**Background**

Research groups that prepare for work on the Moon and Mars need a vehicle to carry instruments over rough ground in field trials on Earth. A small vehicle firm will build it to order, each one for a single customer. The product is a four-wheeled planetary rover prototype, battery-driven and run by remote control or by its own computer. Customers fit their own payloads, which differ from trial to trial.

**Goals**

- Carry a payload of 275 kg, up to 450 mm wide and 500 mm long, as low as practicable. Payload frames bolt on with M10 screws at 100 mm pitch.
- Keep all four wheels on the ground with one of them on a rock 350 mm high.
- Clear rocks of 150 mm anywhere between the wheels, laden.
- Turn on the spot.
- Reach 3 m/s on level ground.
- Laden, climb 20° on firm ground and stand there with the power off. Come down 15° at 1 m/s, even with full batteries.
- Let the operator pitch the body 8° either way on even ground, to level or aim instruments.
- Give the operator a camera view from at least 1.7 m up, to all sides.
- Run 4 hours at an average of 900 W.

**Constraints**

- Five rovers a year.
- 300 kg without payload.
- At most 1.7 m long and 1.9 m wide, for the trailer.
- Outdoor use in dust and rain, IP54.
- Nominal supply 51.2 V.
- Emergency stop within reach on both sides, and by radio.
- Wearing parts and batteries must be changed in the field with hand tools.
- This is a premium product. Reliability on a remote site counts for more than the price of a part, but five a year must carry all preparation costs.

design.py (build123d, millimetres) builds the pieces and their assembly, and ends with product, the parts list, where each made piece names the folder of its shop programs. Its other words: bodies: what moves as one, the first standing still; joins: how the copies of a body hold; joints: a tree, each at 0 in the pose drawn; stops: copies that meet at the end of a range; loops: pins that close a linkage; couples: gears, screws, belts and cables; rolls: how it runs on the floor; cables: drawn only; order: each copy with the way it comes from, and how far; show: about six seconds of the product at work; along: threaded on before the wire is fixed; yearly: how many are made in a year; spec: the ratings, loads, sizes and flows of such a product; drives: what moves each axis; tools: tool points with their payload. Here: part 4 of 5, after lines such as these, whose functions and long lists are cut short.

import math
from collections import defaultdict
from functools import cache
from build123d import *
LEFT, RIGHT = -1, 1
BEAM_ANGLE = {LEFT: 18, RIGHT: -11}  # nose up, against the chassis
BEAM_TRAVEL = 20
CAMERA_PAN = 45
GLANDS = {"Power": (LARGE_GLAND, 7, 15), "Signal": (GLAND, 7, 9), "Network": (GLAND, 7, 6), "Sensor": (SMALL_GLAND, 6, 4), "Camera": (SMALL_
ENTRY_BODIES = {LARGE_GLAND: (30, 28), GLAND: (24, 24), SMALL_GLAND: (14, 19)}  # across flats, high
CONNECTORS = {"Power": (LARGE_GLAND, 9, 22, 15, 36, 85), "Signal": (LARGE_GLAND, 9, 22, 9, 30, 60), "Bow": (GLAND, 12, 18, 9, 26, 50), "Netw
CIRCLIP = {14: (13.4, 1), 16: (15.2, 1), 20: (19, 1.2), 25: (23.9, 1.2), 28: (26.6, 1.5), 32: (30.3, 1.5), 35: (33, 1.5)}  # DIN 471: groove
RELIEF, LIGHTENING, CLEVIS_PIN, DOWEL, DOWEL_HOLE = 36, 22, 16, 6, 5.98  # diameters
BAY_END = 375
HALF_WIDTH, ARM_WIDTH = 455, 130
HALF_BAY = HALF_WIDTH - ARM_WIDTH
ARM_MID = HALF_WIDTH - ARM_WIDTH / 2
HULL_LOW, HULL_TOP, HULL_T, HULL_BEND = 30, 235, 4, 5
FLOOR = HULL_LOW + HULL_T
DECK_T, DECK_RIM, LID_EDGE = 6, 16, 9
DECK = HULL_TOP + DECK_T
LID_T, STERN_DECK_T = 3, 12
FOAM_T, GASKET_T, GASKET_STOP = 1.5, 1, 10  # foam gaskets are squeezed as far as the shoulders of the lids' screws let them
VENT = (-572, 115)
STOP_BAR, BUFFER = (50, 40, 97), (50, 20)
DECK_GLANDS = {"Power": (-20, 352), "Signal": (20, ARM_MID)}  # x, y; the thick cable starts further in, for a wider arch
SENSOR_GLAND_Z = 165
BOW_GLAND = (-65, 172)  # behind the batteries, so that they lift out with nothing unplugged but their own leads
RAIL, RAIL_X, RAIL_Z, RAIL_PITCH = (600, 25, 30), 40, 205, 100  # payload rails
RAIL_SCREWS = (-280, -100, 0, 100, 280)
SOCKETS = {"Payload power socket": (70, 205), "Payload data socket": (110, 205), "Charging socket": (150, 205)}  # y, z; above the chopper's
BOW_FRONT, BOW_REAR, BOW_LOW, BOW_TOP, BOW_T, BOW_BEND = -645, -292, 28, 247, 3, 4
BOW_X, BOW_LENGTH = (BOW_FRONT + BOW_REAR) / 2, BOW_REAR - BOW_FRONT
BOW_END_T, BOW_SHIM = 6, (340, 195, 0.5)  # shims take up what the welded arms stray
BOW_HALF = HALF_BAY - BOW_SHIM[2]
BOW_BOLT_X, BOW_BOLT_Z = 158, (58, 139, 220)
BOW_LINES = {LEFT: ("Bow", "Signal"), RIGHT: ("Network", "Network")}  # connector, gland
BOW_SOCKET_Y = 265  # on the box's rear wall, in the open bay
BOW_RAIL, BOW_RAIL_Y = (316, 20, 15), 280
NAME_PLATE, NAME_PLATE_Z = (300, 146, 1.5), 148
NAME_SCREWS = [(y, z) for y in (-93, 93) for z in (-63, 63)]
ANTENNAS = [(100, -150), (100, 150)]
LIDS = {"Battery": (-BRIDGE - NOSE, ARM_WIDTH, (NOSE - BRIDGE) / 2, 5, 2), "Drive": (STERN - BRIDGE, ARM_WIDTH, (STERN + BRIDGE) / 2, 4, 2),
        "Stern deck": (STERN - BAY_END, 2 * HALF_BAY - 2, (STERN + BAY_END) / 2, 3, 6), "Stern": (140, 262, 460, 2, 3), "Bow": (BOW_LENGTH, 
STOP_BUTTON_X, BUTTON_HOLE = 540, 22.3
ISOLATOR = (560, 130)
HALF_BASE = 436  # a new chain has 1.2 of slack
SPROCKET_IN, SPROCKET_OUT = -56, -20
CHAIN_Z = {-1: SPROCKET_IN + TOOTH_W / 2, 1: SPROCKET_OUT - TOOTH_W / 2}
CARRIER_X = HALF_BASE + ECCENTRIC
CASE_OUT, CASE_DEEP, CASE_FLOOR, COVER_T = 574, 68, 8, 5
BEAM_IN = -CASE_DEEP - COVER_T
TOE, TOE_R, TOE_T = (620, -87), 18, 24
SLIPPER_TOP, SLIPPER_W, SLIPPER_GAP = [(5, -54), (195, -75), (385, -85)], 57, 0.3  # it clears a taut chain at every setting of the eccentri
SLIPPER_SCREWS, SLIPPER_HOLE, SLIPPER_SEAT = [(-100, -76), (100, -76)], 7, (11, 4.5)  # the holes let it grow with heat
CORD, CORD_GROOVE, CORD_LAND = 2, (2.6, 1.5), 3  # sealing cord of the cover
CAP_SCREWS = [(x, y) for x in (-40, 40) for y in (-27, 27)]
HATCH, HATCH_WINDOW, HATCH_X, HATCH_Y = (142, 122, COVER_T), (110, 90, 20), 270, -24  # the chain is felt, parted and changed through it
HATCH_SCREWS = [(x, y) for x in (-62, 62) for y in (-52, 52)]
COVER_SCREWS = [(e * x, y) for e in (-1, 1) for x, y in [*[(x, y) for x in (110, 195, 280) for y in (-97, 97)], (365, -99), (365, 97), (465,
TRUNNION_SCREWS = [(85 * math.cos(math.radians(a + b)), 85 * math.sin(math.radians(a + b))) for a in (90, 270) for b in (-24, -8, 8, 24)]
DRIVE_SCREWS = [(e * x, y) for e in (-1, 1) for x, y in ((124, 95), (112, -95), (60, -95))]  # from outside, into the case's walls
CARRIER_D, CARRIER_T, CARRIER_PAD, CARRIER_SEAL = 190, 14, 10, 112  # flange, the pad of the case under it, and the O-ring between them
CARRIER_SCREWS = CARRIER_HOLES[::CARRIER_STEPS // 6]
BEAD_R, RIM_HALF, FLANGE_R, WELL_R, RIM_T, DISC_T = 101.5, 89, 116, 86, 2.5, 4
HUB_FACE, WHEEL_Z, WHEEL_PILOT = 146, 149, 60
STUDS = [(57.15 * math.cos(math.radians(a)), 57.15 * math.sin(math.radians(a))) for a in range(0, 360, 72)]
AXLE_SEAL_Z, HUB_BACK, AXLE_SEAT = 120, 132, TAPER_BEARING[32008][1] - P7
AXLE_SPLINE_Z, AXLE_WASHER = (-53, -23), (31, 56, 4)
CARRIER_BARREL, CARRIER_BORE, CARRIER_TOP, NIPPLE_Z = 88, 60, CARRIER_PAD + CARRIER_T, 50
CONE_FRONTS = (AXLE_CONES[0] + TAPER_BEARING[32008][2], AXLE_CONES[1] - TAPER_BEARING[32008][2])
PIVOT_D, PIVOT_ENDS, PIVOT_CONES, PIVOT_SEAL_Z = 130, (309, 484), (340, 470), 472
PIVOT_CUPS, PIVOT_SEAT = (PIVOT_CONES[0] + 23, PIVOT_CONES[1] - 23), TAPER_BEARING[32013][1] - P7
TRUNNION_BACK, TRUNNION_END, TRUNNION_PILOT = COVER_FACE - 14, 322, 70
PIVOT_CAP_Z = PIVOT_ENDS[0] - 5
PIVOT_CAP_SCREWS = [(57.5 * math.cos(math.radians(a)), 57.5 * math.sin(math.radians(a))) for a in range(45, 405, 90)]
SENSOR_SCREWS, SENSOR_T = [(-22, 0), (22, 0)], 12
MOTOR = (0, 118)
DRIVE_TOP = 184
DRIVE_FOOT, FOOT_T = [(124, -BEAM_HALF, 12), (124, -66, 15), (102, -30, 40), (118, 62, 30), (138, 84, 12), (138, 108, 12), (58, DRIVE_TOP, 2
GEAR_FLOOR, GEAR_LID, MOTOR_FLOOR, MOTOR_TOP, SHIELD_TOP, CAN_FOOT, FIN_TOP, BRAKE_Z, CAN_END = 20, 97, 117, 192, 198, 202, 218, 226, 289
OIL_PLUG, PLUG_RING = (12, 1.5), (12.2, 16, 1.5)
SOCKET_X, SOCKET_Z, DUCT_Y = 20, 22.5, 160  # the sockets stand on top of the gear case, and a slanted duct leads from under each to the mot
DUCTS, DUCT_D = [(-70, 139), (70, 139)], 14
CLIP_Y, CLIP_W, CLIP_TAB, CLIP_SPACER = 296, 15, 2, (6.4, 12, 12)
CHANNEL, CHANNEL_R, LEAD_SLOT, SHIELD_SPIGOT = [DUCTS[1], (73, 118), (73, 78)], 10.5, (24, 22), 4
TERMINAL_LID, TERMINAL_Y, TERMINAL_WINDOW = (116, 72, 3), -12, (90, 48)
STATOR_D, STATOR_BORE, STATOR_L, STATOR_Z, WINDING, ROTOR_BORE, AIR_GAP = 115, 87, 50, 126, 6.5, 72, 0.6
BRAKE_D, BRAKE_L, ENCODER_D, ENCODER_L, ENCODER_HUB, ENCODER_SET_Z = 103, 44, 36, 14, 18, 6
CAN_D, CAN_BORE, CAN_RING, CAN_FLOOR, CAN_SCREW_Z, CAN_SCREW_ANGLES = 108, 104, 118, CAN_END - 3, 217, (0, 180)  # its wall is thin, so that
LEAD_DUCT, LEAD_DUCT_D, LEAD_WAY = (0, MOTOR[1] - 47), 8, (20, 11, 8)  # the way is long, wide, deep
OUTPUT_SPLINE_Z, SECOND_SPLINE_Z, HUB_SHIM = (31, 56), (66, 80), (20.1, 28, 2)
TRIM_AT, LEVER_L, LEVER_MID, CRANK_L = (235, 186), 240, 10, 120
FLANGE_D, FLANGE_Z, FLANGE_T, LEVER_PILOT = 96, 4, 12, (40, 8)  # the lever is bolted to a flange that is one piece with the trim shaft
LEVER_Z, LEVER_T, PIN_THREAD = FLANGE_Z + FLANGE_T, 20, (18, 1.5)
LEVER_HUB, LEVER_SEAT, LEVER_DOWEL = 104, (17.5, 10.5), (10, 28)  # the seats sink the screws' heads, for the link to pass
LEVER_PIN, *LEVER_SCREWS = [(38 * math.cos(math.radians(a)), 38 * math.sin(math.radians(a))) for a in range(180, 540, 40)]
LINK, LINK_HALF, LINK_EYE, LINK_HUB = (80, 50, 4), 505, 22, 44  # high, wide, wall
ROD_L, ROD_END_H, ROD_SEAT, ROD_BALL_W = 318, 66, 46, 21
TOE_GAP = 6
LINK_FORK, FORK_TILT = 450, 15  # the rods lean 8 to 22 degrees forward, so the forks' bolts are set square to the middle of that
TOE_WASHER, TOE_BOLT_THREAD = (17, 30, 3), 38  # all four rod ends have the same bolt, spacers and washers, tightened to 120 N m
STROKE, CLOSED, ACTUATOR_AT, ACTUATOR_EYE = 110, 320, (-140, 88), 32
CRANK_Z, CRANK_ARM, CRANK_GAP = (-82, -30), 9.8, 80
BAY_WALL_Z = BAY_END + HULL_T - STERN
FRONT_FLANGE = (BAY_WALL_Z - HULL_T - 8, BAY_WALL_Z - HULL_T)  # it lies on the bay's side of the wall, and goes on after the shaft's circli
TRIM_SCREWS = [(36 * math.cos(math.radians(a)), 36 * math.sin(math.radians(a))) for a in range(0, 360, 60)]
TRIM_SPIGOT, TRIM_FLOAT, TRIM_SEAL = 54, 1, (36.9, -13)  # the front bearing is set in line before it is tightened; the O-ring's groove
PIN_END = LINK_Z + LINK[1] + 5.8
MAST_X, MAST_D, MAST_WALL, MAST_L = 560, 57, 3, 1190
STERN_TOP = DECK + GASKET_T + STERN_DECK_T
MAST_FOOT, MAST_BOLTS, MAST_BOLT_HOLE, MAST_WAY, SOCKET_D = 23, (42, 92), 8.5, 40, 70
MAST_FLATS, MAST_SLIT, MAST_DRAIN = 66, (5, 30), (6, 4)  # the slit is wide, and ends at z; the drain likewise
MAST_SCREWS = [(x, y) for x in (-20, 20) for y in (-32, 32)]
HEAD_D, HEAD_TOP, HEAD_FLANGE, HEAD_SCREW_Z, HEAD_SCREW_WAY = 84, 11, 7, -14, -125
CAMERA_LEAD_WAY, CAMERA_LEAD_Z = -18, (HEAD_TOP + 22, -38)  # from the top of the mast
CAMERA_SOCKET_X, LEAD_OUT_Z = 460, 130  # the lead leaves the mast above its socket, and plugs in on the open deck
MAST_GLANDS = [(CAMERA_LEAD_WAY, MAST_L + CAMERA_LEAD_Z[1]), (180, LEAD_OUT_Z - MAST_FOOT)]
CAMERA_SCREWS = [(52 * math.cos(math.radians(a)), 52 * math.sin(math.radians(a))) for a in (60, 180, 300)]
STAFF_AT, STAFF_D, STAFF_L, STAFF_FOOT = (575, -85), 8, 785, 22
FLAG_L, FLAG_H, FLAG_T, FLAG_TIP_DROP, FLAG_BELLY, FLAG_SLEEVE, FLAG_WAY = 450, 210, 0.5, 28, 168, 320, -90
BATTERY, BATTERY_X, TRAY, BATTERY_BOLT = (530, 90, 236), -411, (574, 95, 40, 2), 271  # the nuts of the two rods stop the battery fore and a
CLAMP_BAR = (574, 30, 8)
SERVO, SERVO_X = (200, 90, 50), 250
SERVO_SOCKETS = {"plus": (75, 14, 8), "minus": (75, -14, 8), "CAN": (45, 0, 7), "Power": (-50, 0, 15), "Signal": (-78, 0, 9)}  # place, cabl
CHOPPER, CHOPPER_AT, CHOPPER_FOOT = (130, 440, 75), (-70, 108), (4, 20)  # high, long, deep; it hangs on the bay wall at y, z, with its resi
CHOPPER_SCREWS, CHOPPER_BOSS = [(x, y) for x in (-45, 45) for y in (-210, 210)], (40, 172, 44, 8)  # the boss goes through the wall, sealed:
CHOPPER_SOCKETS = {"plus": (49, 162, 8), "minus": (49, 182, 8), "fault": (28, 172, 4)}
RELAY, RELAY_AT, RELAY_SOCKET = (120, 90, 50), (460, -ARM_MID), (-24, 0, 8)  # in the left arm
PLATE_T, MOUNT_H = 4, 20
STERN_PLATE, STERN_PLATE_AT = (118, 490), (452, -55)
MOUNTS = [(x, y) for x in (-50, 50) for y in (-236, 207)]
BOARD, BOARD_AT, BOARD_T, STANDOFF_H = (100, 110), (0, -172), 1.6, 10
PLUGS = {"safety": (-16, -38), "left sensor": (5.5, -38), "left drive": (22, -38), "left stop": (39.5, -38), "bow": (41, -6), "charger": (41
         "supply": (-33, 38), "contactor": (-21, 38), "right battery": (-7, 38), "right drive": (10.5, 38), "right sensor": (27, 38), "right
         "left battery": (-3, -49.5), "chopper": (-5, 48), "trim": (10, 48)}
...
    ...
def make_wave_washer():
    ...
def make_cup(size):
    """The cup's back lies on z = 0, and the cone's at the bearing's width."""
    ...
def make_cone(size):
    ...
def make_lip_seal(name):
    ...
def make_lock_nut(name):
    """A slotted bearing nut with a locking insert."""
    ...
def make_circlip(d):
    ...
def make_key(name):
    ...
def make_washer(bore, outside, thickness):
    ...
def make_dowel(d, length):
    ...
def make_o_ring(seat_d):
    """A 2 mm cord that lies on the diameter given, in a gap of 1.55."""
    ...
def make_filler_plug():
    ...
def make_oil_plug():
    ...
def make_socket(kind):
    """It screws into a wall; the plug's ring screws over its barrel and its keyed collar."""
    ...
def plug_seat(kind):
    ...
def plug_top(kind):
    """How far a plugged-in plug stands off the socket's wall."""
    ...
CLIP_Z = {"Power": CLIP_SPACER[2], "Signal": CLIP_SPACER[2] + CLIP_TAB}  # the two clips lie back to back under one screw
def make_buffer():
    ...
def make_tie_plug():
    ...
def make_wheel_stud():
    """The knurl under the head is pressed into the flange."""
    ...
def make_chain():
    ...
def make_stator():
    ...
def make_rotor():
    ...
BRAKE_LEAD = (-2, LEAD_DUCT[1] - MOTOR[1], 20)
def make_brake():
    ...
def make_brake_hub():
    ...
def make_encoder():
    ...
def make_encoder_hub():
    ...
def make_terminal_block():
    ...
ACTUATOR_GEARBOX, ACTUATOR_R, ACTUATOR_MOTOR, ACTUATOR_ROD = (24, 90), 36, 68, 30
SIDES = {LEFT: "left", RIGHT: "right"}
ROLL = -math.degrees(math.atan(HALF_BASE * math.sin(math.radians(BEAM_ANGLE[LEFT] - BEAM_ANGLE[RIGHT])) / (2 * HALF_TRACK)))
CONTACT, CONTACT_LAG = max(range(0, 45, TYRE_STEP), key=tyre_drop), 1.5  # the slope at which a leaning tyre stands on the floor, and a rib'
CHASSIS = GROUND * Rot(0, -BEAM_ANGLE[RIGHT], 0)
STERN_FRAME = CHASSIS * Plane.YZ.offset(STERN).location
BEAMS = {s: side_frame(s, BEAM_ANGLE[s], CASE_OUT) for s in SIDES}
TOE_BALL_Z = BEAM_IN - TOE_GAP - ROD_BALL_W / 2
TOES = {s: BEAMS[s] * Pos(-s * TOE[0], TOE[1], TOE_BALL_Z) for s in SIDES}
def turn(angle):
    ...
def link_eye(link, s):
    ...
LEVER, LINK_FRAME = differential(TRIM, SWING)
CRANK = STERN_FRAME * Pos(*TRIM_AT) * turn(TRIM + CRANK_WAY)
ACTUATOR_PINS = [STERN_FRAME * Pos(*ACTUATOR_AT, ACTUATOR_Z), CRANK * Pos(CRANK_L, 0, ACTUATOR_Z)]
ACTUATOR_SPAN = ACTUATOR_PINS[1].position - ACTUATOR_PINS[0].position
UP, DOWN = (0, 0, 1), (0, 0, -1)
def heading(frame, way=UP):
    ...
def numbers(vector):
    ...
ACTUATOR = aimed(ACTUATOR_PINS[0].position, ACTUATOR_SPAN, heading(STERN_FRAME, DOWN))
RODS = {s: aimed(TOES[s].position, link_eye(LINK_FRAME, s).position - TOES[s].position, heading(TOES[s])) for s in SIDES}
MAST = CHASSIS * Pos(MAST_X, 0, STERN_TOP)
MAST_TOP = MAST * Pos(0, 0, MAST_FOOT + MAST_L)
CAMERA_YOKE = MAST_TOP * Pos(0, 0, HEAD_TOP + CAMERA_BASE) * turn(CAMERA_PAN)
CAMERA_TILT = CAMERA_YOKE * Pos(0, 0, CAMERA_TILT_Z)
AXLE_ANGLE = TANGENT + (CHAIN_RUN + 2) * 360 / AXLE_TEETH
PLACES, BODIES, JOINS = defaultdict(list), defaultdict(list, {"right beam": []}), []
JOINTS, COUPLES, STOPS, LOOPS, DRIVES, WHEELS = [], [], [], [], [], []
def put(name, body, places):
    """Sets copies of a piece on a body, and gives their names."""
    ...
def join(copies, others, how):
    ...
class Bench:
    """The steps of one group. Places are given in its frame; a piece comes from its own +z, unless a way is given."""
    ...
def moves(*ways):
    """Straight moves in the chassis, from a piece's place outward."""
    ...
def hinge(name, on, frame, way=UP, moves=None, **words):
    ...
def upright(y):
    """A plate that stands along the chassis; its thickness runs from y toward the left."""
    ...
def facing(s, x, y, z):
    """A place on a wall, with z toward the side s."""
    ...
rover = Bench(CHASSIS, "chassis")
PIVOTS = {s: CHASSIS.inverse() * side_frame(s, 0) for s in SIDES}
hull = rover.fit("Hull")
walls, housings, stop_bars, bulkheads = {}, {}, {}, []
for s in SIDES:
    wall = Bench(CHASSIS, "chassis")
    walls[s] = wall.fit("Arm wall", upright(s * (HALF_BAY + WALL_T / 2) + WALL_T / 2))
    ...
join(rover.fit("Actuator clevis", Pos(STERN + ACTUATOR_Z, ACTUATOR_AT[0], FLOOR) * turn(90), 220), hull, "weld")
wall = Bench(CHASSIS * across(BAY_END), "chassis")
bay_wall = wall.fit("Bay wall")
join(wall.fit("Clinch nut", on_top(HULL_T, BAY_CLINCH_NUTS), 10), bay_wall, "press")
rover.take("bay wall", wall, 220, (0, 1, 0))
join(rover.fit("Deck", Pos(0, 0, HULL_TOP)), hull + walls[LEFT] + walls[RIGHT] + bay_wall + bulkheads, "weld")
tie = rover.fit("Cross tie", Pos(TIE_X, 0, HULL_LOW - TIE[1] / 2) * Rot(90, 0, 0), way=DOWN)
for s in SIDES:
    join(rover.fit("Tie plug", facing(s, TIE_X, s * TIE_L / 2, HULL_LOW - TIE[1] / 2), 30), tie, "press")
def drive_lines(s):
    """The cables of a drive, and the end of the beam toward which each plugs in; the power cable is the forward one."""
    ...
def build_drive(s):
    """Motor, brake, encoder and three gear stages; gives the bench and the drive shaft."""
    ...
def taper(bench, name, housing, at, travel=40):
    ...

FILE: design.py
def build_beam(s):
    """Chain case with axles, drive, chains and trunnion; gives the bench and the case."""
    side = SIDES[s]
    beam = Bench(BEAMS[s], f"{side} beam")
    case = beam.fit(f"{side.title()} beam case")
    slipper = Pos(0, 0, -CASE_FLOOR) * Rot(0, 180, 0)
    beam.fit("Chain slipper", slipper, 70)
    beam.fit("Slipper screw, thread lock", [slipper * at for at in on_top(SLIPPER_W - SLIPPER_SEAT[1], SLIPPER_SCREWS)], 70)
    drive, drive_shaft = build_drive(s)
    beam.take(f"{side} drive", drive, 70)
    beam.fit("Drive screw, thread lock", on_top(FOOT_T, DRIVE_SCREWS), 40)
    for e in (1, -1):
        wheel = f"{side} {'front' if e == s else 'rear'} wheel"
        centre, spun, outward = Pos(e * HALF_BASE, 0), turn(AXLE_ANGLE), turn(90 - 90 * e)
        unit = Bench(BEAMS[s] * centre, beam.body)
        carrier = unit.fit("Axle carrier", outward)
        outer, inner = Pos(0, 0, CONE_FRONTS[1]), Pos(0, 0, CONE_FRONTS[0]) * FLIP
        taper(unit, "Axle bearing", carrier, outer)
        taper(unit, "Axle bearing", carrier, inner)
        cones = unit.fit("Axle bearing cone", outer, body=wheel)
        join(unit.fit("Axle seal", Pos(0, 0, AXLE_SEAL_Z), 20), carrier, "press")
        shaft = Bench(unit.frame * spun, wheel)
        axle = shaft.fit("Axle")
        join(shaft.fit("Wheel stud", from_below(HUB_BACK, STUDS), 45), axle, "press")
        unit.take(wheel + " axle", shaft, 210)
        unit.fit("Cone spacer", Pos(), 180, DOWN, wheel)
        join(cones + unit.fit("Axle bearing cone", inner, 90, body=wheel), axle, "press")
        unit.fit("Grease nipple", outward * radial(180, CARRIER_BARREL / 2, NIPPLE_Z), 20)
        beam.fit("Carrier O-ring", Pos(e * CARRIER_X, 0, CARRIER_PAD - CORD_GROOVE[1] + CORD / 2), 20)
        beam.take(wheel + " unit", unit, 100)
        beam.fit("Carrier screw, thread lock", [Pos(e * CARRIER_X, 0) * at for at in on_top(CARRIER_TOP, CARRIER_SCREWS)], 40)
        beam.fit("Axle spacer", centre, 70, DOWN, wheel)
        sprocket = beam.fit("Axle sprocket", centre * spun * (Pos(0, 0, SPROCKET_OUT) * FLIP if e > 0 else Pos(0, 0, SPROCKET_IN)), 60, DOWN, wheel)
        beam.fit("Axle washer", centre * Pos(0, 0, SPROCKET_IN) * FLIP, 20, body=wheel)
        beam.fit("Axle nut", centre * Pos(0, 0, SPROCKET_IN - AXLE_WASHER[2]) * FLIP, 20, body=wheel)
        chain = beam.fit("Chain", outward * Pos(0, 0, CHAIN_Z[e]), in_place="wound")
        hinge(wheel, beam.body, BEAMS[s] * centre, (0, 0, -s))
        COUPLES.append({"follows": wheel, "drive": f"{side} drive", "between": sprocket + drive_shaft, "belt": chain[0]})
        WHEELS.append((wheel, unit.frame, spun))
    beam.fit("Cover cord", Pos(0, 0, CORD_GROOVE[1] - CORD / 2 - CASE_DEEP), 20, DOWN)
    beam.fit(f"{side.title()} beam cover", Pos(0, 0, BEAM_IN), 20, DOWN)
    beam.fit("Cover screw, thread lock", from_below(BEAM_IN, COVER_SCREWS), 30)
    caps = from_below(BEAM_IN, [(-HALF_BASE, 0), (HALF_BASE, 0)])
    hatches = from_below(BEAM_IN, [(-HATCH_X, HATCH_Y), (HATCH_X, HATCH_Y)])
    for name, gasket, places, screws in (("Axle cap", "Axle gasket", caps, CAP_SCREWS), ("Chain hatch", "Hatch gasket", hatches, HATCH_SCREWS)):
        beam.fit(gasket, places, 30)
        beam.fit(name, [at * Pos(0, 0, GASKET_T) for at in places], 20)
        beam.fit("Hatch screw, thread lock", [at * spot for at in places for spot in on_top(GASKET_T + COVER_T, screws)], 20)
    beam.fit("Case vent", [cap * Pos(0, 0, GASKET_T + COVER_T) for cap in caps], 20)
    trunnion = beam.fit("Trunnion", Pos(0, 0, -CASE_OUT), 20, DOWN)
    beam.fit("Trunnion screw, thread lock", from_below(TRUNNION_BACK - CASE_OUT, TRUNNION_SCREWS), 50)
    holder, magnet = (beam.fit(name, Pos(0, 0, TRUNNION_END - CASE_OUT), 20, DOWN) for name in ("Magnet holder", "Magnet"))
    join(trunnion + magnet, holder, "glue")
    return beam, case


# ---- Beams on their pivots
for s, side in SIDES.items():
    pivot, body = PIVOTS[s], f"{side} beam"
    outer, inner = pivot * Pos(0, 0, PIVOT_CUPS[1]), pivot * Pos(0, 0, PIVOT_CUPS[0]) * FLIP
    taper(rover, "Pivot bearing", housings[s], outer, 60)
    taper(rover, "Pivot bearing", housings[s], inner, 70)
    rover.fit("Pivot bearing cone", outer, body=body)
    join(rover.fit("Pivot seal", pivot * Pos(0, 0, PIVOT_SEAL_Z), 20), housings[s], "press")
    buffers = [rover.fit("Buffer", bar * Pos(0, -STOP_BAR[1] / 2, STOP_STUD_Z) * Rot(90, 0, 0), 35) for bar in stop_bars[s]]
    beam, case = build_beam(s)
    rover.take(body, beam, 260)
    rover.fit("Pivot bearing cone", inner, 70, body=body)
    rover.fit("Pivot nut", pivot * Pos(0, 0, PIVOT_CONES[0]) * FLIP, 50, body=body)
    rover.fit("Pivot cap", pivot, 30, (0, -s, 0))
    rover.fit("Pivot cap screw, thread lock", [pivot * at for at in from_below(PIVOT_CAP_Z, PIVOT_CAP_SCREWS)], 30)
    rover.fit("Angle sensor", pivot * Pos(0, 0, PIVOT_CAP_Z) * FLIP, 30)
    rover.fit("Sensor screw, thread lock", [pivot * at for at in from_below(PIVOT_CAP_Z - 4, SENSOR_SCREWS)], 30)
    ends = [e * BEAM_TRAVEL - BEAM_ANGLE[s] for e in (-1, 1)]
    if s == LEFT:
        hinge(body, "chassis", CHASSIS, (0, 1, 0), range=ends, holds_by="load")
    else:
        hinge(body, body, CHASSIS, (0, -1, 0), "chassis", range=ends, holds_by="load")
    STOPS += [{"joint": body, "at": end, "between": case + buffer} for end, buffer in zip(ends, buffers[::s])]

# ---- Pitch trim
stern = Bench(STERN_FRAME, "chassis")
stern.steps = rover.steps
trim = Pos(*TRIM_AT)
in_stern = STERN_FRAME.inverse()


def fit_trim_bearing(name, bush_z, screws, *way):
    bench = Bench(STERN_FRAME * trim, "chassis")
    join(bench.fit(f"{name} trim housing"), bench.fit(f"{name} trim bush", Pos(0, 0, bush_z), 40), "press")
    stern.take(f"{name.lower()} trim bearing", bench, path=moves(*way))
    stern.fit("Housing screw, thread lock", [trim * at for at in screws], 25)


fit_trim_bearing("Rear", FLANGE_Z - 2, on_top(0, TRIM_SCREWS), (-25, 0, 0), (0, 0, 120))
actuator = put("Actuator", "actuator", [ACTUATOR]) + put("Actuator rod", "actuator rod", [ACTUATOR * Pos(0, 0, ACTUATOR_SPAN.length)])
rover.step(actuator, heading(CHASSIS), 220)
stern.fit("Trim crank", in_stern * CRANK * Pos(0, 0, CRANK_Z[0]), 200, (0, 1, 0), "lever")
stern.fit("Thrust washer", trim * Pos(0, 0, CRANK_Z[1]), 100, (0, 1, 0), "lever")
shaft = Bench(CRANK, "lever")
shaft.fit("Trim shaft")
shaft.fit("Shaft O-ring", Pos(0, 0, TRIM_SEAL[1]), in_place="opened")
stern.take("trim shaft", shaft, 260)
stern.fit("Trim circlip", trim * Pos(0, 0, CRANK_Z[0] - CIRCLIP[32][1] - 0.05), 200, DOWN, "lever")
fit_trim_bearing("Front", BAY_WALL_Z + 28, from_below(FRONT_FLANGE[0], TRIM_SCREWS), (-60, 0, 0))
lever = Bench(LEVER, "lever")
arm = lever.fit("Trim lever", Pos(0, 0, LEVER_Z))
join(lever.fit("Lever dowel", Pos(*LEVER_PIN, LEVER_Z - 10), 30, DOWN), arm, "press")
lever.fit("Centre pin", Pos(LEVER_L, 0), 30)  # screwed home with thread lock
stern.take("lever", lever, 30)
lever.steps = rover.steps
lever.fit("Lever screw, thread lock", on_top(LEVER_Z + LEVER_T - LEVER_SEAT[1], LEVER_SCREWS), 40)  # 12.9, tightened to 70 N m
for pin, body in zip(ACTUATOR_PINS, ("chassis", "lever")):
    stern.fit("Clevis pin", in_stern * pin * Pos(0, 0, -CRANK_W / 2) * FLIP, body=body, path=moves((-65, 0, 0), (0, -70, 0), (0, 0, 220)))
    stern.fit("Pin circlip", in_stern * pin * Pos(0, 0, CRANK_W / 2 + 0.25), body=body, path=moves((6, 0, 0), (0, -110, 0), (0, 0, 220)))
hinge("lever", "chassis", LEVER)
hinge("actuator", "chassis", ACTUATOR_PINS[0])
STROKE_ENDS = [round(span - ACTUATOR_SPAN.length, 1) for span in (CLOSED, CLOSED + STROKE)]
hinge("pitch trim", "actuator", ACTUATOR, moves="actuator rod", type="slide", range=STROKE_ENDS)
LOOPS.append({"between": ["actuator rod", "lever"], "at": numbers(ACTUATOR_PINS[1].position), "axis": numbers(heading(STERN_FRAME))})
DRIVES.append({"joint": "pitch trim", "by": actuator, "rated": 15000, "peak": 18000, "speed": 3.5, "brake": True})  # it is the self-locking screw that holds

# ---- Differential link and tie rods
link = Bench(LINK_FRAME, "link")
in_link = LINK_FRAME.inverse()
bar = link.fit("Differential link")
for s, side in SIDES.items():
    fork = Pos(s * LINK_FORK, 0, LINK[1] / 2) * Rot(FORK_TILT, 90 - 90 * s, 0)
    join(link.fit(f"{side.title()} link fork", fork, 30, (s, 0, 0)), bar, "weld")
boss = link.fit("Link boss")
join(boss, bar, "glue")  # a weld would soften the bar where it is bent most
join(link.fit("Link bush", FLIP, 25) + link.fit("Link bush", Pos(0, 0, LINK[1] + 4), 25), boss, "press")
for s, side in SIDES.items():
    rod, eye = Bench(RODS[s], f"{side} rod"), in_link * link_eye(LINK_FRAME, s)
    rod.fit("Tie rod")
    for end, (ball, body) in zip((Pos(), Pos(0, 0, ROD_L) * FLIP * turn(90)), ((TOES[s], f"{side} beam"), (LINK_FRAME * eye, "link"))):
        rod_end = Bench(RODS[s] * end, rod.body)
        rod_end.unit([("Rod end", rod.body), ("Rod end ball", body, rod_end.frame.inverse() * ball)], Pos())
        rod_end.fit("Jam nut", Pos(0, 0, ROD_SEAT - 8), 35)
        rod.take(f"{side} rod end on {body}", rod_end, 30, DOWN)
    for face in (Pos(), FLIP):
        rod.fit("Toe spacer", RODS[s].inverse() * LINK_FRAME * eye * face * Pos(0, 0, ROD_BALL_W / 2), 25, body="link")
    link.take(rod.body, rod, path=[numbers(heading(LINK_FRAME, (60 * s, 0, 0)))])
    for name, face, travel in (("Toe bolt", FLIP, 100), ("Rod nut", Pos(), 40)):
        link.fit("Toe washer", eye * face * Pos(0, 0, FORK_W / 2), 40)
        link.fit(name, eye * face * Pos(0, 0, FORK_W / 2 + TOE_WASHER[2]), travel)
    JOINTS.append({"name": rod.body, "type": "ball", "on": "link", "moves": rod.body, "at": numbers((LINK_FRAME * eye).position), "axis": numbers(heading(RODS[s]))})
    LOOPS.append({"between": [rod.body, f"{side} beam"], "type": "ball", "at": numbers(TOES[s].position)})
rover.take("link", link, 120)
lever.fit("Centre pin washer", Pos(LEVER_L, 0, PIN_END), 20)
lever.fit("Centre pin screw, thread lock", Pos(LEVER_L, 0, PIN_END + 2.5), 30)
hinge("link", "lever", LINK_FRAME)
for s, side in SIDES.items():
    toe = Bench(TOES[s], f"{side} beam")
    toe.steps = rover.steps
    toe.fit("Toe spacer", Pos(0, 0, ROD_BALL_W / 2), 50, (-s, 0, 0))
    toe.fit("Toe spacer", Pos(0, 0, -ROD_BALL_W / 2) * FLIP, 20)
    toe.fit("Toe bolt", Pos(0, 0, -ROD_BALL_W / 2 - TOE_GAP) * FLIP, 100)
    toe.fit("Toe washer", Pos(0, 0, TOE_T - CASE_DEEP - TOE_BALL_Z), 40)
    toe.fit("Rod nut", Pos(0, 0, TOE_T - CASE_DEEP - TOE_BALL_Z + TOE_WASHER[2]), 40)

# ---- Bow box
bow = Bench(CHASSIS * Pos(BOW_X, 0, 0), "chassis")
shell = bow.fit("Bow shell", Pos(0, 0, BOW_LOW))
ends = bow.fit("Bow end", [upright(s * (BOW_HALF - BOW_END_T / 2) + BOW_END_T / 2) for s in SIDES], 230, UP)
join(ends, shell, "weld")
join(bow.fit("Bow frame", Pos(0, 0, BOW_TOP)), shell + ends, "weld")
BOW_FLOOR = BOW_LOW + BOW_T
bow.fit("Bow rail", on_top(BOW_FLOOR, [(0, s * BOW_RAIL_Y) for s in SIDES]), 240)
bow.fit("Plate screw, thread lock", from_below(BOW_LOW, BOW_RAIL_BOLTS), 20)
name_plate = Plane((-BOW_LENGTH / 2, 0, NAME_PLATE_Z), (0, -1, 0), (-1, 0, 0)).location
bow.fit("Name plate", name_plate, 20)
bow.fit("Name plate screw", [name_plate * at for at in on_top(NAME_PLATE[2], NAME_SCREWS)], 20)
bow.fit("Name plate nut", [name_plate * at for at in from_below(-BOW_T, NAME_SCREWS)], path=moves((40, 0, 0), (0, 0, 220)))
rover.take("bow box", bow, 260)

for s in SIDES:
    rover.fit("Bow shim", Pos(BOW_X, 0, 0) * upright(s * (HALF_BAY - BOW_SHIM[2] / 2) + BOW_SHIM[2] / 2), 230, UP)
    for e in (-1, 1):
        rover.fit("Bow screw, thread lock", [facing(-s, BOW_X + e * BOW_BOLT_X, s * (BOW_HALF - BOW_END_T), z) for z in BOW_BOLT_Z], path=moves((0, -40 * s, 0), (-30 * e, 0, 0), (0, 0, 220)))
    rover.fit("Sensor gland", facing(-s, 0, s * HALF_BAY, SENSOR_GLAND_Z), 20)
    rover.fit(f"{BOW_LINES[s][1]} gland", facing(-s, BOW_GLAND[0], s * HALF_BAY, BOW_GLAND[1]), 20)
    rover.fit("Breather", facing(s, VENT[0], s * HALF_WIDTH, VENT[1]), 15)
    rover.fit("Panel nut", facing(-s, VENT[0], s * (HALF_WIDTH - HULL_T), VENT[1]), path=moves((0, -40 * s, 0), (0, 0, 170)))
    rail = Pos(RAIL_X, s * HALF_BAY, RAIL_Z) * turn(90 + 90 * s)
    rover.fit("Payload rail", rail, way=UP)
    rover.fit("Rail screw, thread lock", [facing(-s, RAIL_X + x, s * (HALF_BAY - RAIL[1]), RAIL_Z) for x in RAIL_SCREWS], 45)
    on_beam = Bench(BEAMS[s], f"{SIDES[s]} beam")
    on_beam.steps = rover.steps
    for kind, e in drive_lines(s):
        rover.fit(f"{kind} gland", Pos(DECK_GLANDS[kind][0], s * DECK_GLANDS[kind][1], DECK), 20)
        on_beam.fit(f"{kind} plug", drive_socket(e) * plug_seat(kind), 20)
    on_beam.fit("Clip spacer", Pos(0, CLIP_Y), 30)
    for kind, e in drive_lines(s):
        on_beam.fit(f"{kind} clip", Pos(0, CLIP_Y, CLIP_Z[kind]) * turn(90 - 90 * e), 30)
    on_beam.fit("Clip screw, thread lock", Pos(0, CLIP_Y, CLIP_Z["Signal"] + CLIP_TAB), 35)
for name, (y, z) in SOCKETS.items():
    rover.fit(name, Pos(BAY_END, y, z) * Rot(0, -90, 0), 25)
    rover.fit("Panel nut", Pos(BAY_END + HULL_T, y, z) * Rot(0, 90, 0), 25)


# ---- Electrics
def equipped_plate(name, at, units):
    bench = Bench(CHASSIS * at, "chassis")
    bench.fit(name)
    for unit in units:
        bench.fit(unit, on_plate(unit, PLATE_T), 20)
    bench.fit("Unit screw, thread lock", on_top(PLATE_T + UNIT_FOOT, plate_threads(units)), 70)
    return bench


BOW_PLATE_AT = Pos(BOW_X, 0, BOW_FLOOR + BOW_RAIL[2])
rover.take("bow plate", equipped_plate("Bow plate", BOW_PLATE_AT, BOW_UNITS), 220)
rover.fit("Plate screw, thread lock", [BOW_PLATE_AT * at for at in on_top(PLATE_T, BOW_PLATE_BOLTS)], 20)
for s, (kind, _) in BOW_LINES.items():
    wall = Pos(BOW_REAR, s * BOW_SOCKET_Y, BOW_GLAND[1]) * Rot(0, 90, 0)
    rover.fit(f"{kind} socket", wall, 20)
    rover.fit("Panel nut", wall * Pos(0, 0, -BOW_T) * FLIP, path=moves((-30, 0, 0), (0, 0, 110)))
    rover.fit(f"{kind} plug", wall * plug_seat(kind), 20)
rover.fit("Rubber mount", on_top(FLOOR, MOUNT_BOLTS), 60)
rover.fit("Mount screw, thread lock", from_below(HULL_LOW, MOUNT_BOLTS), 20)
STERN_PLATE_PLACE = Pos(*STERN_PLATE_AT, FLOOR + MOUNT_H)
plate = equipped_plate("Stern plate", STERN_PLATE_PLACE, STERN_UNITS)
plate.fit("Standoff", on_top(PLATE_T, STANDOFFS), 20)
plate.fit("Controller board", Pos(*BOARD_AT, PLATE_T + STANDOFF_H), 20)
plate.fit("Board screw, thread lock", on_top(PLATE_T + STANDOFF_H + BOARD_T, STANDOFFS), 20)
rover.take("stern plate", plate, 200)
rover.fit("Mount screw, thread lock", [STERN_PLATE_PLACE * at for at in on_top(PLATE_T, MOUNTS)], 20)
rover.fit("Servo drive", on_top(FLOOR, [(SERVO_X, s * ARM_MID) for s in SIDES]), 220)
CHOPPER_PLACE = Pos(BAY_END, *CHOPPER_AT) * Rot(0, -90, 0)
rover.fit("Brake chopper", CHOPPER_PLACE, 40)
rover.fit("Chopper screw, thread lock", [CHOPPER_PLACE * at for at in on_top(CHOPPER_FOOT[0], CHOPPER_SCREWS)], path=moves((-90, 0, 0), (0, 0, 260)))
rover.fit("Safety relay", on_top(FLOOR, [RELAY_AT]), 220)
rover.fit("Servo screw, thread lock", from_below(HULL_LOW, SERVO_BOLTS), 20)
BATTERIES = [(BATTERY_X, s * ARM_MID) for s in SIDES]
TRAY_TOP = FLOOR + TRAY[3]
rover.fit("Battery tray", on_top(FLOOR, BATTERIES), 220)
for k, (x, y) in enumerate(BATTERY_BOLTS):
    rod = Bench(CHASSIS * Pos(x, y, 0), "chassis")
    rod.fit("Battery rod", Pos(0, 0, HULL_LOW - 8 + 266))
    rod.fit("Tray nut", Pos(0, 0, TRAY_TOP), 30, DOWN)
    rover.take(f"battery rod {k + 1}", rod, 220)
rover.fit("Battery nut", from_below(HULL_LOW, BATTERY_BOLTS), 20)
rover.fit("Battery", on_top(TRAY_TOP, BATTERIES), 220)
rover.fit("Clamp bar", on_top(TRAY_TOP + BATTERY[2], BATTERIES))
rover.fit("Battery nut", on_top(TRAY_TOP + BATTERY[2] + CLAMP_BAR[2], BATTERY_BOLTS), 30)

# ---- Lids, mast, camera and flag
for k, (name, y) in enumerate([*DECK_LIDS, *STERN_LIDS, ("Bow", 0)]):
    x, fixed = LIDS[name][2], name == "Stern deck"
    thickness, seat_z = STERN_DECK_T if fixed else LID_T, {"Bow": BOW_TOP + DECK_T, "Stern": STERN_TOP}.get(name, DECK)
    screws = [(x + a, y + b) for a, b in lid_screws(name)]
    rover.fit(f"{name} gasket", Pos(x, y, seat_z), 30)
    if fixed:
        rover.fit("Gasket stop", on_top(seat_z, screws), 30)
    cover = Bench(CHASSIS * Pos(0, y, seat_z + GASKET_T), "chassis")
    cover.fit(name if fixed else f"{name} lid", Pos(x, 0, 0))
    for top, under, spots in {"Drive": [("Stop button", "Stop contact", [(STOP_BUTTON_X, 0)])], "Stern deck": [("Isolator key", "Isolator", [ISOLATOR])]}.get(name, []):
        cover.fit(top, on_top(thickness, spots), 30)
        cover.fit(under, on_top(0, spots), 25, DOWN)
    if name == "Bow":
        cover.fit("Antenna", on_top(thickness, [(x + a, b) for a, b in ANTENNAS]), 25)
        cover.fit("Antenna nut", from_below(0, [(x + a, b) for a, b in ANTENNAS]), 25)
    if fixed:
        cover.fit("Network socket", Pos(CAMERA_SOCKET_X, 0, thickness), 20)
        cover.fit("Mast socket", Pos(MAST_X, 0, thickness))
        holder = cover.fit("Staff holder", Pos(*STAFF_AT, thickness))
        cover.fit("Mast screw, thread lock", from_below(0, [STAFF_AT, *[(MAST_X + a, b) for a, b in MAST_SCREWS]]), 30)
    rover.take(f"cover {k + 1}", cover, 80)
    rover.fit("Deck screw, thread lock" if fixed else "Lid screw, thread lock", on_top(seat_z + GASKET_T + thickness, screws), 25)
mast = Bench(MAST, "chassis")
mast.steps = rover.steps
mast.fit("Mast", Pos(0, 0, MAST_FOOT), 100)
mast.fit("Mast bolt", [radial(90, MAST_FLATS / 2, z) for z in MAST_BOLTS], 90)
mast.fit("Mast nut", [radial(270, MAST_FLATS / 2, z) for z in MAST_BOLTS], 20)
head = Bench(MAST_TOP, "chassis")
head.fit("Mast head")
camera = [put(name, body, [at])[0] for name, body, at in (("Camera base", "chassis", MAST_TOP * Pos(0, 0, HEAD_TOP)), ("Camera yoke", "camera pan", CAMERA_YOKE),
                                                           ("Camera head", "camera tilt", CAMERA_TILT), ("Camera window", "camera tilt", CAMERA_TILT))]
head.step(camera, heading(MAST), 30)
head.fit("Camera screw, thread lock", from_below(HEAD_TOP - HEAD_FLANGE, CAMERA_SCREWS), 40)
rover.take("camera", head, 50)
mast.fit("Mast head screw, thread lock", Pos(0, 0, MAST_FOOT + MAST_L) * radial(HEAD_SCREW_WAY, MAST_D / 2 + 16, HEAD_SCREW_Z), 25)
for way, z in MAST_GLANDS:
    mast.fit("Camera gland", radial(way, MAST_D / 2, MAST_FOOT + z), 20)
rover.fit("Network plug", Pos(CAMERA_SOCKET_X, 0, STERN_TOP) * plug_seat("Network"), 20)
hinge("camera pan", "chassis", CAMERA_YOKE, range=[-170 - CAMERA_PAN, 170 - CAMERA_PAN])
hinge("camera tilt", "camera pan", CAMERA_TILT, (0, 1, 0), range=[-45, 45])
DRIVES += [{"joint": "camera pan", "by": camera[:2], "rated": 1, "peak": 2, "speed": 30}, {"joint": "camera tilt", "by": camera[1:3], "rated": 0.5, "peak": 1, "speed": 30}]
flag = Bench(CHASSIS * Pos(*STAFF_AT, STERN_TOP + STAFF_FOOT), "chassis")
staff = flag.fit("Flag staff")
join(flag.fit("Flag", Pos(0, 0, STAFF_L - 6) * turn(FLAG_WAY) * Rot(90, 0, 0) * Pos(0, 0, -FLAG_T - SLEEVE_R), FLAG_H + 20, UP) + holder, staff, "glue")
rover.take("flag", flag, 70)

# ---- Wheels: the ribs point up on the leading face of the front tyres, and down on that of the rear ones
for k, (wheel, frame, spun) in enumerate(WHEELS):
    centre = (frame * Pos(0, 0, WHEEL_Z)).position
    hub = Bench(frame * spun, wheel)
    hub.steps = rover.steps
    tyre = put("Tyre", wheel, [Pos(centre) * Rot(ROLL, 0, 0) * Rot(90, 180 if "rear" in wheel else 0, 0) * turn(270 - CONTACT_LAG)])
    hub.step(tyre + put("Rim", wheel, [hub.frame * Pos(0, 0, WHEEL_Z)]), heading(frame), 170)
    hub.fit("Wheel nut", on_top(HUB_FACE + DISC_T, STUDS), 40)
    WHEELS[k] = [wheel, tyre[0]]


# ================================================================ Cables
CABLES = []


def located(corner):
    return (corner[0], (corner[1] * Pos(corner[2])).position) if isinstance(corner[0], str) else ("chassis", (CHASSIS * Pos(corner)).position)


def cable(d, colour, corners, arch=None):
    """A cable round its corners; each is a place in the chassis, or (body, frame, place). The last two may have the radius of an arch."""
    corners = [located(corner) for corner in corners]
    ways = [(b - a).normalized() for (_, a), (_, b) in zip(corners, corners[1:])]
    through = [(*corners[0], ways[0])]
    for k, ((body, at), before, after) in enumerate(zip(corners[1:], ways, ways[1:])):
        reach = (arch if arch and k >= len(ways) - 3 else 3.1 * d) * math.tan(math.radians(before.get_angle(after)) / 2)
        if reach > 0.1:
            through += [(body, at - before * reach, before), (body, at + after * reach, after)]
    through.append((*corners[-1], ways[-1]))
    CABLES.append({"d": d, "finish": f"{colour} rubber", "through": [[body, numbers(at), numbers(way)] for body, at, way in through]})


def arch_corners(kind, s, e):
    """The two corners of the arch from a deck gland to the clip on the beam, set so that it has its free length."""
    (x, y), (free, radius) = DECK_GLANDS[kind], ARCHES[kind]
    corners = lambda rise: [(x, s * y, DECK + ENTRY_BODIES[GLANDS[kind][0]][1] + rise), (f"{SIDES[s]} beam", BEAMS[s], (e * SOCKET_X, CLIP_Y + CLIP_W / 2 + rise, SOCKET_Z))]
    rise = radius
    for _ in range(8):
        (_, a), (_, b) = map(located, corners(rise))
        bends = [math.radians(up.get_angle(way)) for up, way in ((heading(CHASSIS), b - a), (heading(BEAMS[s], (0, 1, 0)), a - b))]
        rise += (free - 2 * rise - (b - a).length + sum(radius * (2 * math.tan(bend / 2) - bend) for bend in bends)) / 2
    return corners(rise)


def terminal(unit, x, y, lead=5):
    """A place on top of a unit, from its middle. Contactor, fuses and bar take lugs, screwed on from above; the others get a keyed socket there."""
    if unit not in ("Contactor", "Main fuse", "Branch fuses", "Negative bar") and (x, y, lead) not in UNIT_SOCKETS[unit]:
        UNIT_SOCKETS[unit].append((x, y, lead))
    plate = STERN_PLATE_PLACE if unit in STERN_UNITS else BOW_PLATE_AT
    return tuple(plate.position + Vector(*UNITS[unit][3], PLATE_T + UNITS[unit][2]) + (x, y, 0))


def plug(name):
    return tuple(STERN_PLATE_PLACE.position + Vector(*BOARD_AT, PLATE_T + STANDOFF_H + BOARD_T) + PLUGS[name])


def isolator_stud(x, y):
    """The isolator is wired before the stern deck goes on; the other ends of its leads are reached through the lids."""
    return ISOLATOR[0] + x, ISOLATOR[1] + y, DECK + GASKET_T - SWITCH_DEPTH


def panel_socket(name, y=0, z=0):
    return BAY_END + 16, SOCKETS[name][0] + y, SOCKETS[name][1] + z


def lane(a, z, *spots):
    """Up or down from a terminal to a height, and on at that height."""
    return [a, *[(x, y, z) for x, y in (a[:2], *spots)]]


def hop(a, b, z, *spots):
    return [*lane(a, z, *spots, b[:2]), b]


# Outside diameters. Single cores: 35 and 16 mm2, a flat braid of 35 mm2 by its thickness, 6 and 2.5 mm2. Pairs of 2.5 and 1 mm2. Screened cables of AWG 22, as the board's XH and EH sockets take it, by their cores
MAIN, HEAVY, BRAID, FEED, CORE, PAIR, LIGHT_PAIR = 11, 8, 4, 5, 4, 7, 5
CORES = {2: 4, 3: 4, 4: 5, 5: 6, 7: 7, 11: 8}
ACTUATOR_CABLE, STATOR_LEAD, PIGTAIL = 9, 12, 6  # 2 x 2.5 mm2 and 3 x AWG 22; three cores of 10 mm2; a socket's cores are loose, and one is drawn for all
SERVO_TOP, BATTERY_LANE, SIGNAL_LANE, DATA_LANE, BOW_LANE = FLOOR + SERVO[2], 160, 506, 190, (379, 202)
ARCHES = {"Power": (490, 115), "Signal": (440, 90)}  # free length, and bend radius: 7.5 diameters or more over the beam's whole travel
for s, side in SIDES.items():
    mid, beam, right = s * ARM_MID, f"{side} beam", s == RIGHT
    aft = [(SIGNAL_LANE, -150)] if right else []  # the right arm's signals pass behind the units
    well = TRAY_TOP + BATTERY[2] - BATTERY_WELL[2]
    for name, colour, start, z, spots in (("plus", "red", isolator_stud(-12, 16 + 5 * s), 134 if right else 170, [(494, 151)] if right else [(422, 141)]),
                                          ("minus", "black", terminal("Negative bar", -30 if right else -41, 0 if right else 5), 112 if right else 123, [])):
        x, y = BATTERY_X + BATTERY_SOCKETS[name][0], mid + BATTERY_SOCKETS[name][1]
        cable(HEAVY, colour, [*lane(start, z, *spots, ([start, *spots][-1][0], y), (300, y)), (200, (y + mid) / 2, BATTERY_LANE), (x, y, BATTERY_LANE), (x, y, well)])
    start, (x, y, d) = plug(f"{side} battery"), BATTERY_SOCKETS["CAN in" if right else "CAN out"]
    stern_way = [*lane(start, DATA_LANE, *aft, (SIGNAL_LANE, 150)), (SIGNAL_LANE, TRIM_AT[0], 214)] if right else lane(start, DATA_LANE)  # the right one passes over the trim shaft
    cable(d, "grey", [*stern_way, *[(a, mid + y, z) for a, z in ((stern_way[-1][0], DATA_LANE), (BATTERY_X + x, DATA_LANE), (BATTERY_X + x, well))]])
    for name, colour, start, z, spots in (("plus", "red", terminal("Contactor", -19 if right else -14, 11 if right else -3), 145, []),
                                          ("minus", "black", terminal("Negative bar", -19 if right else -41, 0 if right else -5), 112, []), ("CAN", "grey", plug(f"{side} drive"), 123 if right else 134, aft)):
        x, y, d = SERVO_SOCKETS[name]
        cable(d, colour, hop(start, (SERVO_X + x, mid + y, SERVO_TOP), z, *spots, ([start, *spots][-1][0], mid + y)))
    start = plug(f"{side} stop")
    cable(CORES[4], "yellow", hop(start, (STOP_BUTTON_X, mid, DECK + GASKET_T - SWITCH_DEPTH), 112, *aft, ([start, *aft][-1][0], mid)))
    start = plug(f"{side} sensor")
    cable(CORES[3], "grey", [*lane(start, 163 if right else 156, *aft, ([start, *aft][-1][0], s * 348), (300, s * 348)), (200, s * 348, SENSOR_GLAND_Z), (0, s * 348, SENSOR_GLAND_Z),
                             (0, s * 277, SENSOR_GLAND_Z), (0, s * 277, 0), (0, s * (PIVOT_CAP_Z - SENSOR_T), 0)])
    block, lead_y = TERMINAL_Y + TERMINAL_BLOCK[1] / 2, LEAD_DUCT[1]
    for (kind, e), z in zip(drive_lines(s), (134, 116)):
        (x, y), (start, _, d) = DECK_GLANDS[kind], SERVO_SOCKETS[kind]
        end = (beam, BEAMS[s], (e * SOCKET_X, DRIVE_TOP + plug_top(kind), SOCKET_Z))
        cable(d, "black", [*lane((SERVO_X + start, mid, SERVO_TOP), z, (x, s * y)), *arch_corners(kind, s, e), end], ARCHES[kind][1])
        duct = [(SOCKET_X, DRIVE_TOP - CONNECTORS[kind][1], SOCKET_Z), (SOCKET_X, DUCT_Y, SOCKET_Z), *lane((*DUCTS[1], GEAR_LID), 176, *CHANNEL[1:], (36, block))]
        cable(PIGTAIL, "black", [(beam, BEAMS[s], (e * a, b, c)) for a, b, c in duct])
    for d, colour, way in ((STATOR_LEAD, "black", [(0, MOTOR[1] - STATOR_D / 2 + 2.8, 178), (0, 30, 178), (0, block, 175)]),
                           (3, "red", [(BRAKE_LEAD[0], lead_y, BRAKE_Z + BRAKE_LEAD[2]), (BRAKE_LEAD[0], lead_y, 188), (BRAKE_LEAD[0], 40, 188), (-14, block, 180)]),
                           (3, "grey", [(2, MOTOR[1] - ENCODER_D / 2, 278), (2, lead_y, 278), (2, lead_y, 188), (2, 40, 188), (14, block, 180)])):
        cable(d, colour, [(beam, BEAMS[s], at) for at in way])

# ---- The stern box
cable(MAIN, "red", hop(isolator_stud(-12, -12), terminal("Main fuse", 26, -4), 153))
cable(BRAID, "red", hop(terminal("Main fuse", -28, 0), terminal("Contactor", 15, 7), 131))
for name, colour, end, z, spots in (("plus", "red", terminal("Contactor", -8, 11), 157, []), ("minus", "black", terminal("Negative bar", -8, 0), 157, [(410, 112, 157)]),
                                    ("fault", "grey", plug("chopper"), 95, [(400, 102, 136), (400, plug("chopper")[1], 95)])):
    x, y, d = CHOPPER_SOCKETS[name]
    cable(d, colour, [tuple((CHOPPER_PLACE * Pos(x, y, -CHOPPER_BOSS[3])).position), *spots, (*end[:2], z), end])
cable(CORE, "red", hop(terminal("Contactor", -20, -12), terminal("Branch fuses", -6, -11), 138))
cable(FEED, "red", hop(terminal("Contactor", 14, -7), terminal("Branch fuses", 14, 8), 135))
cable(FEED, "black", hop(terminal("Negative bar", 14, 0), terminal("Branch fuses", 14, -8), 146))
for x, unit in ((-26, "Converter 24 V"), (-16, "Payload converter"), (-6, "Trim driver")):
    cable(PAIR, "grey", hop(terminal("Branch fuses", x, 0), terminal(unit, x, 0, PAIR), 122))
cable(LIGHT_PAIR, "grey", hop(terminal("Converter 24 V", 4, -16), plug("supply"), 133))
cable(CORES[5], "grey", hop(plug("trim"), terminal("Trim driver", 5, -9, CORES[5]), 145, (457, -150)))
cable(CORES[4], "grey", hop(plug("contactor"), terminal("Contactor", 0, -20), 157))
cable(CORES[11], "yellow", hop(plug("safety"), (RELAY_AT[0] + RELAY_SOCKET[0], RELAY_AT[1], FLOOR + RELAY[2]), 112))
ACTUATOR_LEAD = [(-ACTUATOR_MOTOR - ACTUATOR_R - lift, 0, 57) for lift in (0, 33)]
end = terminal("Trim driver", 31, 9, ACTUATOR_CABLE)
cable(ACTUATOR_CABLE, "black", [*[("actuator", ACTUATOR, at) for at in ACTUATOR_LEAD], (*end[:2], 196), end])
for d, colour, start, end in ((PAIR, "grey", panel_socket("Payload power socket"), terminal("Payload converter", 32, -17, PAIR)), (CORES[3], "grey", panel_socket("Payload data socket"), terminal("Trim driver", 22, -10, CORES[3])),
                              (CORE, "red", panel_socket("Charging socket", 0, 4), terminal("Main fuse", 3, -9)), (CORE, "black", panel_socket("Charging socket", 5), terminal("Negative bar", 3, 0))):
    cable(d, colour, [start, (410, *start[1:]), (*end[:2], start[2]), end])
cable(CORE, "red", hop(terminal("Main fuse", 3, 7), isolator_stud(-22, 16), 182))
start = panel_socket("Charging socket", -4, -4)
cable(CORES[2], "grey", [*lane(plug("charger"), 179, (493, 100), (430, 100)), (405, *start[1:]), start])

# ---- To camera and bow. The bow's two cables leave the arms behind the batteries, and plug in from the bay
camera_lead = [("chassis", MAST_TOP, (*polar(r, CAMERA_LEAD_WAY), z)) for r, z in ((59, CAMERA_LEAD_Z[0]), (78, CAMERA_LEAD_Z[0]), (78, CAMERA_LEAD_Z[1]), (0, CAMERA_LEAD_Z[1]))]
cable(CONNECTORS["Network"][3], "black", [*camera_lead, *[(x, 0, STERN_TOP + z) for x, z in ((MAST_X, LEAD_OUT_Z), (CAMERA_SOCKET_X, LEAD_OUT_Z), (CAMERA_SOCKET_X, plug_top("Network")))]])
for s, start, unit, spot in ((LEFT, lane(plug("bow"), BOW_LANE[1]), "Junction block", (25, -6)),
                             (RIGHT, [*lane((CAMERA_SOCKET_X, 0, STERN_TOP - CONNECTORS["Network"][1]), 220, (495, 80), (495, TRIM_AT[0]))], "Network switch", (40, 15))):
    kind, (x, z), y = BOW_LINES[s][0], BOW_GLAND, s * BOW_SOCKET_Y
    _, inside, _, d, *_ = CONNECTORS[kind]
    end, arm = terminal(unit, *spot, d), [(a, s * BOW_LANE[0], b) for a, b in ((start[-1][0], BOW_LANE[1]), (60, BOW_LANE[1]), BOW_GLAND)]
    cable(d, "black", [*start, *arm, (x, y, z), (BOW_REAR + plug_top(kind), y, z)])
    cable(d, "black", [(BOW_REAR - inside, y, z), (BOW_REAR - 50, y, z), (*end[:2], z), end])
for a, b, z in ((("Junction block", -28, 0), ("Converter 12 V", 20, -20), 105), (("Junction block", 8, 10), ("Radio", -20, -20), 105), (("Junction block", -10, 0), ("Computer", -10, -50), 130),
                (("Converter 12 V", -10, 20), ("Computer", -85, -50), 130), (("Converter 12 V", 40, 20), ("Radio", -35, 20), 105), (("Converter 12 V", -40, 20), ("Network switch", -40, -25), 140),
                (("Network switch", -10, -25), ("Computer", -85, 50), 130), (("Network switch", 20, -25), ("Radio", -10, 20), 150), (("Navigation unit", 0, -15), ("Computer", 70, 50), 130)):
    cable(LIGHT_PAIR, "grey", hop(terminal(*a), terminal(*b), z))
for (x, y), unit in zip(ANTENNAS, ("Radio", "Navigation unit")):
    cable(CORES[2], "black", [(BOW_X + x, y, BOW_TOP + DECK_T + GASKET_T + LID_T - 14), terminal(unit, 20, 0)[:2] + (150,), terminal(unit, 20, 0)])


def copies(name, piece):
    return [(at, piece) for at in PLACES[name]]


if __name__ == "__main__":
    assembly = Compound(children=[
        *[at * piece for at, piece in copies("Hull", make_hull())],  # Hull
        *[at * piece for at, piece in copies("Arm wall", make_arm_wall())],  # Arm wall
        *[at * piece for at, piece in copies("Clinch nut", make_fastener("Clinch nut"))],  # Clinch nut
        *[at * piece for at, piece in copies("Bulkhead", make_bulkhead())],  # Bulkhead
        *[at * piece for at, piece in copies("Outer cheek", make_outer_cheek())],  # Outer cheek
        *[at * piece for at, piece in copies("Inner cheek", make_inner_cheek())],  # Inner cheek
        *[at * piece for at, piece in copies("Pivot housing", make_pivot_housing())],  # Pivot housing
        *[at * piece for at, piece in copies("Stop bar", make_stop_bar())],  # Stop bar
        *[at * piece for at, piece in copies("Actuator clevis", make_actuator_clevis())],  # Actuator clevis
        *[at * piece for at, piece in copies("Bay wall", make_bay_wall())],  # Bay wall
        *[at * piece for at, piece in copies("Deck", make_deck())],  # Deck
        *[at * piece for at, piece in copies("Cross tie", make_cross_tie())],  # Cross tie
        *[at * piece for at, piece in copies("Tie plug", make_tie_plug())],  # Tie plug
        *[at * piece for at, piece in copies("Pivot bearing cup", make_cup(32013))],  # Pivot bearing cup
        *[at * piece for at, piece in copies("Pivot bearing cone", make_cone(32013))],  # Pivot bearing cone
        *[at * piece for at, piece in copies("Pivot seal", make_lip_seal("Pivot"))],  # Pivot seal
        *[at * piece for at, piece in copies("Buffer", make_buffer())],  # Buffer
        *[at * piece for at, piece in copies("Left beam case", make_left_beam_case())],  # Left beam case
        *[at * piece for at, piece in copies("Right beam case", make_right_beam_case())],  # Right beam case
        *[at * piece for at, piece in copies("Chain slipper", make_chain_slipper())],  # Chain slipper
        *[at * piece for at, piece in copies("Slipper screw, thread lock", make_fastener("Slipper screw, thread lock"))],  # Slipper screw, thread lock
        *[at * piece for at, piece in copies("Gear case", make_gear_case())],  # Gear case
        *[at * piece for at, piece in copies("Dowel", make_dowel(DOWEL, 20))],  # Dowel
        *[at * piece for at, piece in copies("Output seal", make_lip_seal("Output"))],  # Output seal
        *[at * piece for at, piece in copies("Output bearing", make_roller_ring(209))],  # Output bearing
        *[at * piece for at, piece in copies("Output bearing inner ring", make_ribbed_ring(209))],  # Output bearing inner ring
        *[at * piece for at, piece in copies("Gear bearing", make_roller_ring(204))],  # Gear bearing
        *[at * piece for at, piece in copies("Gear bearing inner ring", make_ribbed_ring(204))],  # Gear bearing inner ring
        *[at * piece for at, piece in copies("Drive shaft", make_drive_shaft())],  # Drive shaft
        *[at * piece for at, piece in copies("Output wheel", make_output_wheel())],  # Output wheel
        *[at * piece for at, piece in copies("Output circlip", make_circlip(35))],  # Output circlip
        *[at * piece for at, piece in copies("Second pinion", make_second_pinion())],  # Second pinion
        *[at * piece for at, piece in copies("Second wheel", make_second_wheel())],  # Second wheel
        *[at * piece for at, piece in copies("Second circlip", make_circlip(28))],  # Second circlip

        *[at * piece for at, piece in copies("First pinion", make_first_pinion())],  # First pinion
        *[at * piece for at, piece in copies("First key", make_key("First"))],  # First key
        *[at * piece for at, piece in copies("First wheel", make_first_wheel())],  # First wheel
        *[at * piece for at, piece in copies("First circlip", make_circlip(25))],  # First circlip
        *[at * piece for at, piece in copies("Motor case", make_motor_case())],  # Motor case
        *[at * piece for at, piece in copies("Rotor seal", make_lip_seal("Rotor"))],  # Rotor seal
        *[at * piece for at, piece in copies("Stator", make_stator())],  # Stator
        *[at * piece for at, piece in copies("Terminal block", make_terminal_block())],  # Terminal block
        *[at * piece for at, piece in copies("Terminal block screw, thread lock", make_fastener("Terminal block screw, thread lock"))],  # Terminal block screw, thread lock
        *[at * piece for at, piece in copies("Power socket", make_socket("Power"))],  # Power socket
        *[at * piece for at, piece in copies("Signal socket", make_socket("Signal"))],  # Signal socket
        *[at * piece for at, piece in copies("Cable post", make_cable_post())],  # Cable post
        *[at * piece for at, piece in copies("Post screw, thread lock", make_fastener("Post screw, thread lock"))],  # Post screw, thread lock
        *[at * piece for at, piece in copies("Rotor shaft", make_rotor_shaft())],  # Rotor shaft
        *[at * piece for at, piece in copies("Rotor bearing", make_outer_ring(6204))],  # Rotor bearing
        *[at * piece for at, piece in copies("Rotor bearing inner ring", make_inner_ring(6204))],  # Rotor bearing inner ring
        *[at * piece for at, piece in copies("Hub shim", make_washer(*HUB_SHIM))],  # Hub shim
        *[at * piece for at, piece in copies("Rotor key", make_key("Rotor"))],  # Rotor key
        *[at * piece for at, piece in copies("Rotor hub", make_rotor_hub())],  # Rotor hub
        *[at * piece for at, piece in copies("Rotor circlip", make_circlip(20))],  # Rotor circlip
        *[at * piece for at, piece in copies("Rotor", make_rotor())],  # Rotor
        *[at * piece for at, piece in copies("End shield", make_end_shield())],  # End shield
        *[at * piece for at, piece in copies("Wave washer", make_wave_washer())],  # Wave washer
        *[at * piece for at, piece in copies("Tail bearing", make_outer_ring(6203))],  # Tail bearing
        *[at * piece for at, piece in copies("Tail bearing inner ring", make_inner_ring(6203))],  # Tail bearing inner ring
        *[at * piece for at, piece in copies("Case screw", make_fastener("Case screw"))],  # Case screw
        *[at * piece for at, piece in copies("Brake key", make_key("Brake"))],  # Brake key
        *[at * piece for at, piece in copies("Brake", make_brake())],  # Brake
        *[at * piece for at, piece in copies("Brake hub", make_brake_hub())],  # Brake hub
        *[at * piece for at, piece in copies("Brake circlip", make_circlip(14))],  # Brake circlip
        *[at * piece for at, piece in copies("Brake screw, thread lock", make_fastener("Brake screw, thread lock"))],  # Brake screw, thread lock
        *[at * piece for at, piece in copies("Encoder", make_encoder())],  # Encoder
        *[at * piece for at, piece in copies("Encoder hub", make_encoder_hub())],  # Encoder hub
        *[at * piece for at, piece in copies("Encoder set screw, thread lock", make_fastener("Encoder set screw, thread lock"))],  # Encoder set screw, thread lock
        *[at * piece for at, piece in copies("Encoder screw, thread lock", make_fastener("Encoder screw, thread lock"))],  # Encoder screw, thread lock
        *[at * piece for at, piece in copies("Brake cover", make_brake_cover())],  # Brake cover
        *[at * piece for at, piece in copies("Cover O-ring", make_o_ring(CAN_D))],  # Cover O-ring
        *[at * piece for at, piece in copies("Brake cover screw, thread lock", make_fastener("Brake cover screw, thread lock"))],  # Brake cover screw, thread lock
        *[at * piece for at, piece in copies("Terminal gasket", make_terminal_gasket())],  # Terminal gasket
        *[at * piece for at, piece in copies("Gasket stop", make_washer(5.3, GASKET_STOP, GASKET_T))],  # Gasket stop
        *[at * piece for at, piece in copies("Terminal lid", make_terminal_lid())],  # Terminal lid
        *[at * piece for at, piece in copies("Terminal lid screw, thread lock", make_shoulder_screw("Terminal lid screw, thread lock"))],  # Terminal lid screw, thread lock
        *[at * piece for at, piece in copies("Drive screw, thread lock", make_fastener("Drive screw, thread lock"))],  # Drive screw, thread lock
        *[at * piece for at, piece in copies("Plug ring", make_washer(*PLUG_RING))],  # Plug ring
        *[at * piece for at, piece in copies("Filler plug", make_filler_plug())],  # Filler plug
        *[at * piece for at, piece in copies("Oil plug", make_oil_plug())],  # Oil plug
        *[at * piece for at, piece in copies("Axle carrier", make_axle_carrier())],  # Axle carrier
        *[at * piece for at, piece in copies("Axle bearing cup", make_cup(32008))],  # Axle bearing cup
        *[at * piece for at, piece in copies("Axle bearing cone", make_cone(32008))],  # Axle bearing cone
        *[at * piece for at, piece in copies("Axle seal", make_lip_seal("Axle"))],  # Axle seal
        *[at * piece for at, piece in copies("Axle", make_axle())],  # Axle
        *[at * piece for at, piece in copies("Wheel stud", make_wheel_stud())],  # Wheel stud
        *[at * piece for at, piece in copies("Cone spacer", make_cone_spacer())],  # Cone spacer
        *[at * piece for at, piece in copies("Carrier O-ring", make_o_ring(CARRIER_SEAL - 1.6))],  # Carrier O-ring
        *[at * piece for at, piece in copies("Carrier screw, thread lock", make_fastener("Carrier screw, thread lock"))],  # Carrier screw, thread lock
        *[at * piece for at, piece in copies("Axle spacer", make_axle_spacer())],  # Axle spacer
        *[at * piece for at, piece in copies("Axle sprocket", make_axle_sprocket())],  # Axle sprocket
        *[at * piece for at, piece in copies("Axle washer", make_washer(*AXLE_WASHER))],  # Axle washer
        *[at * piece for at, piece in copies("Axle nut", make_lock_nut("Axle"))],  # Axle nut
        *[at * piece for at, piece in copies("Chain", make_chain())],  # Chain
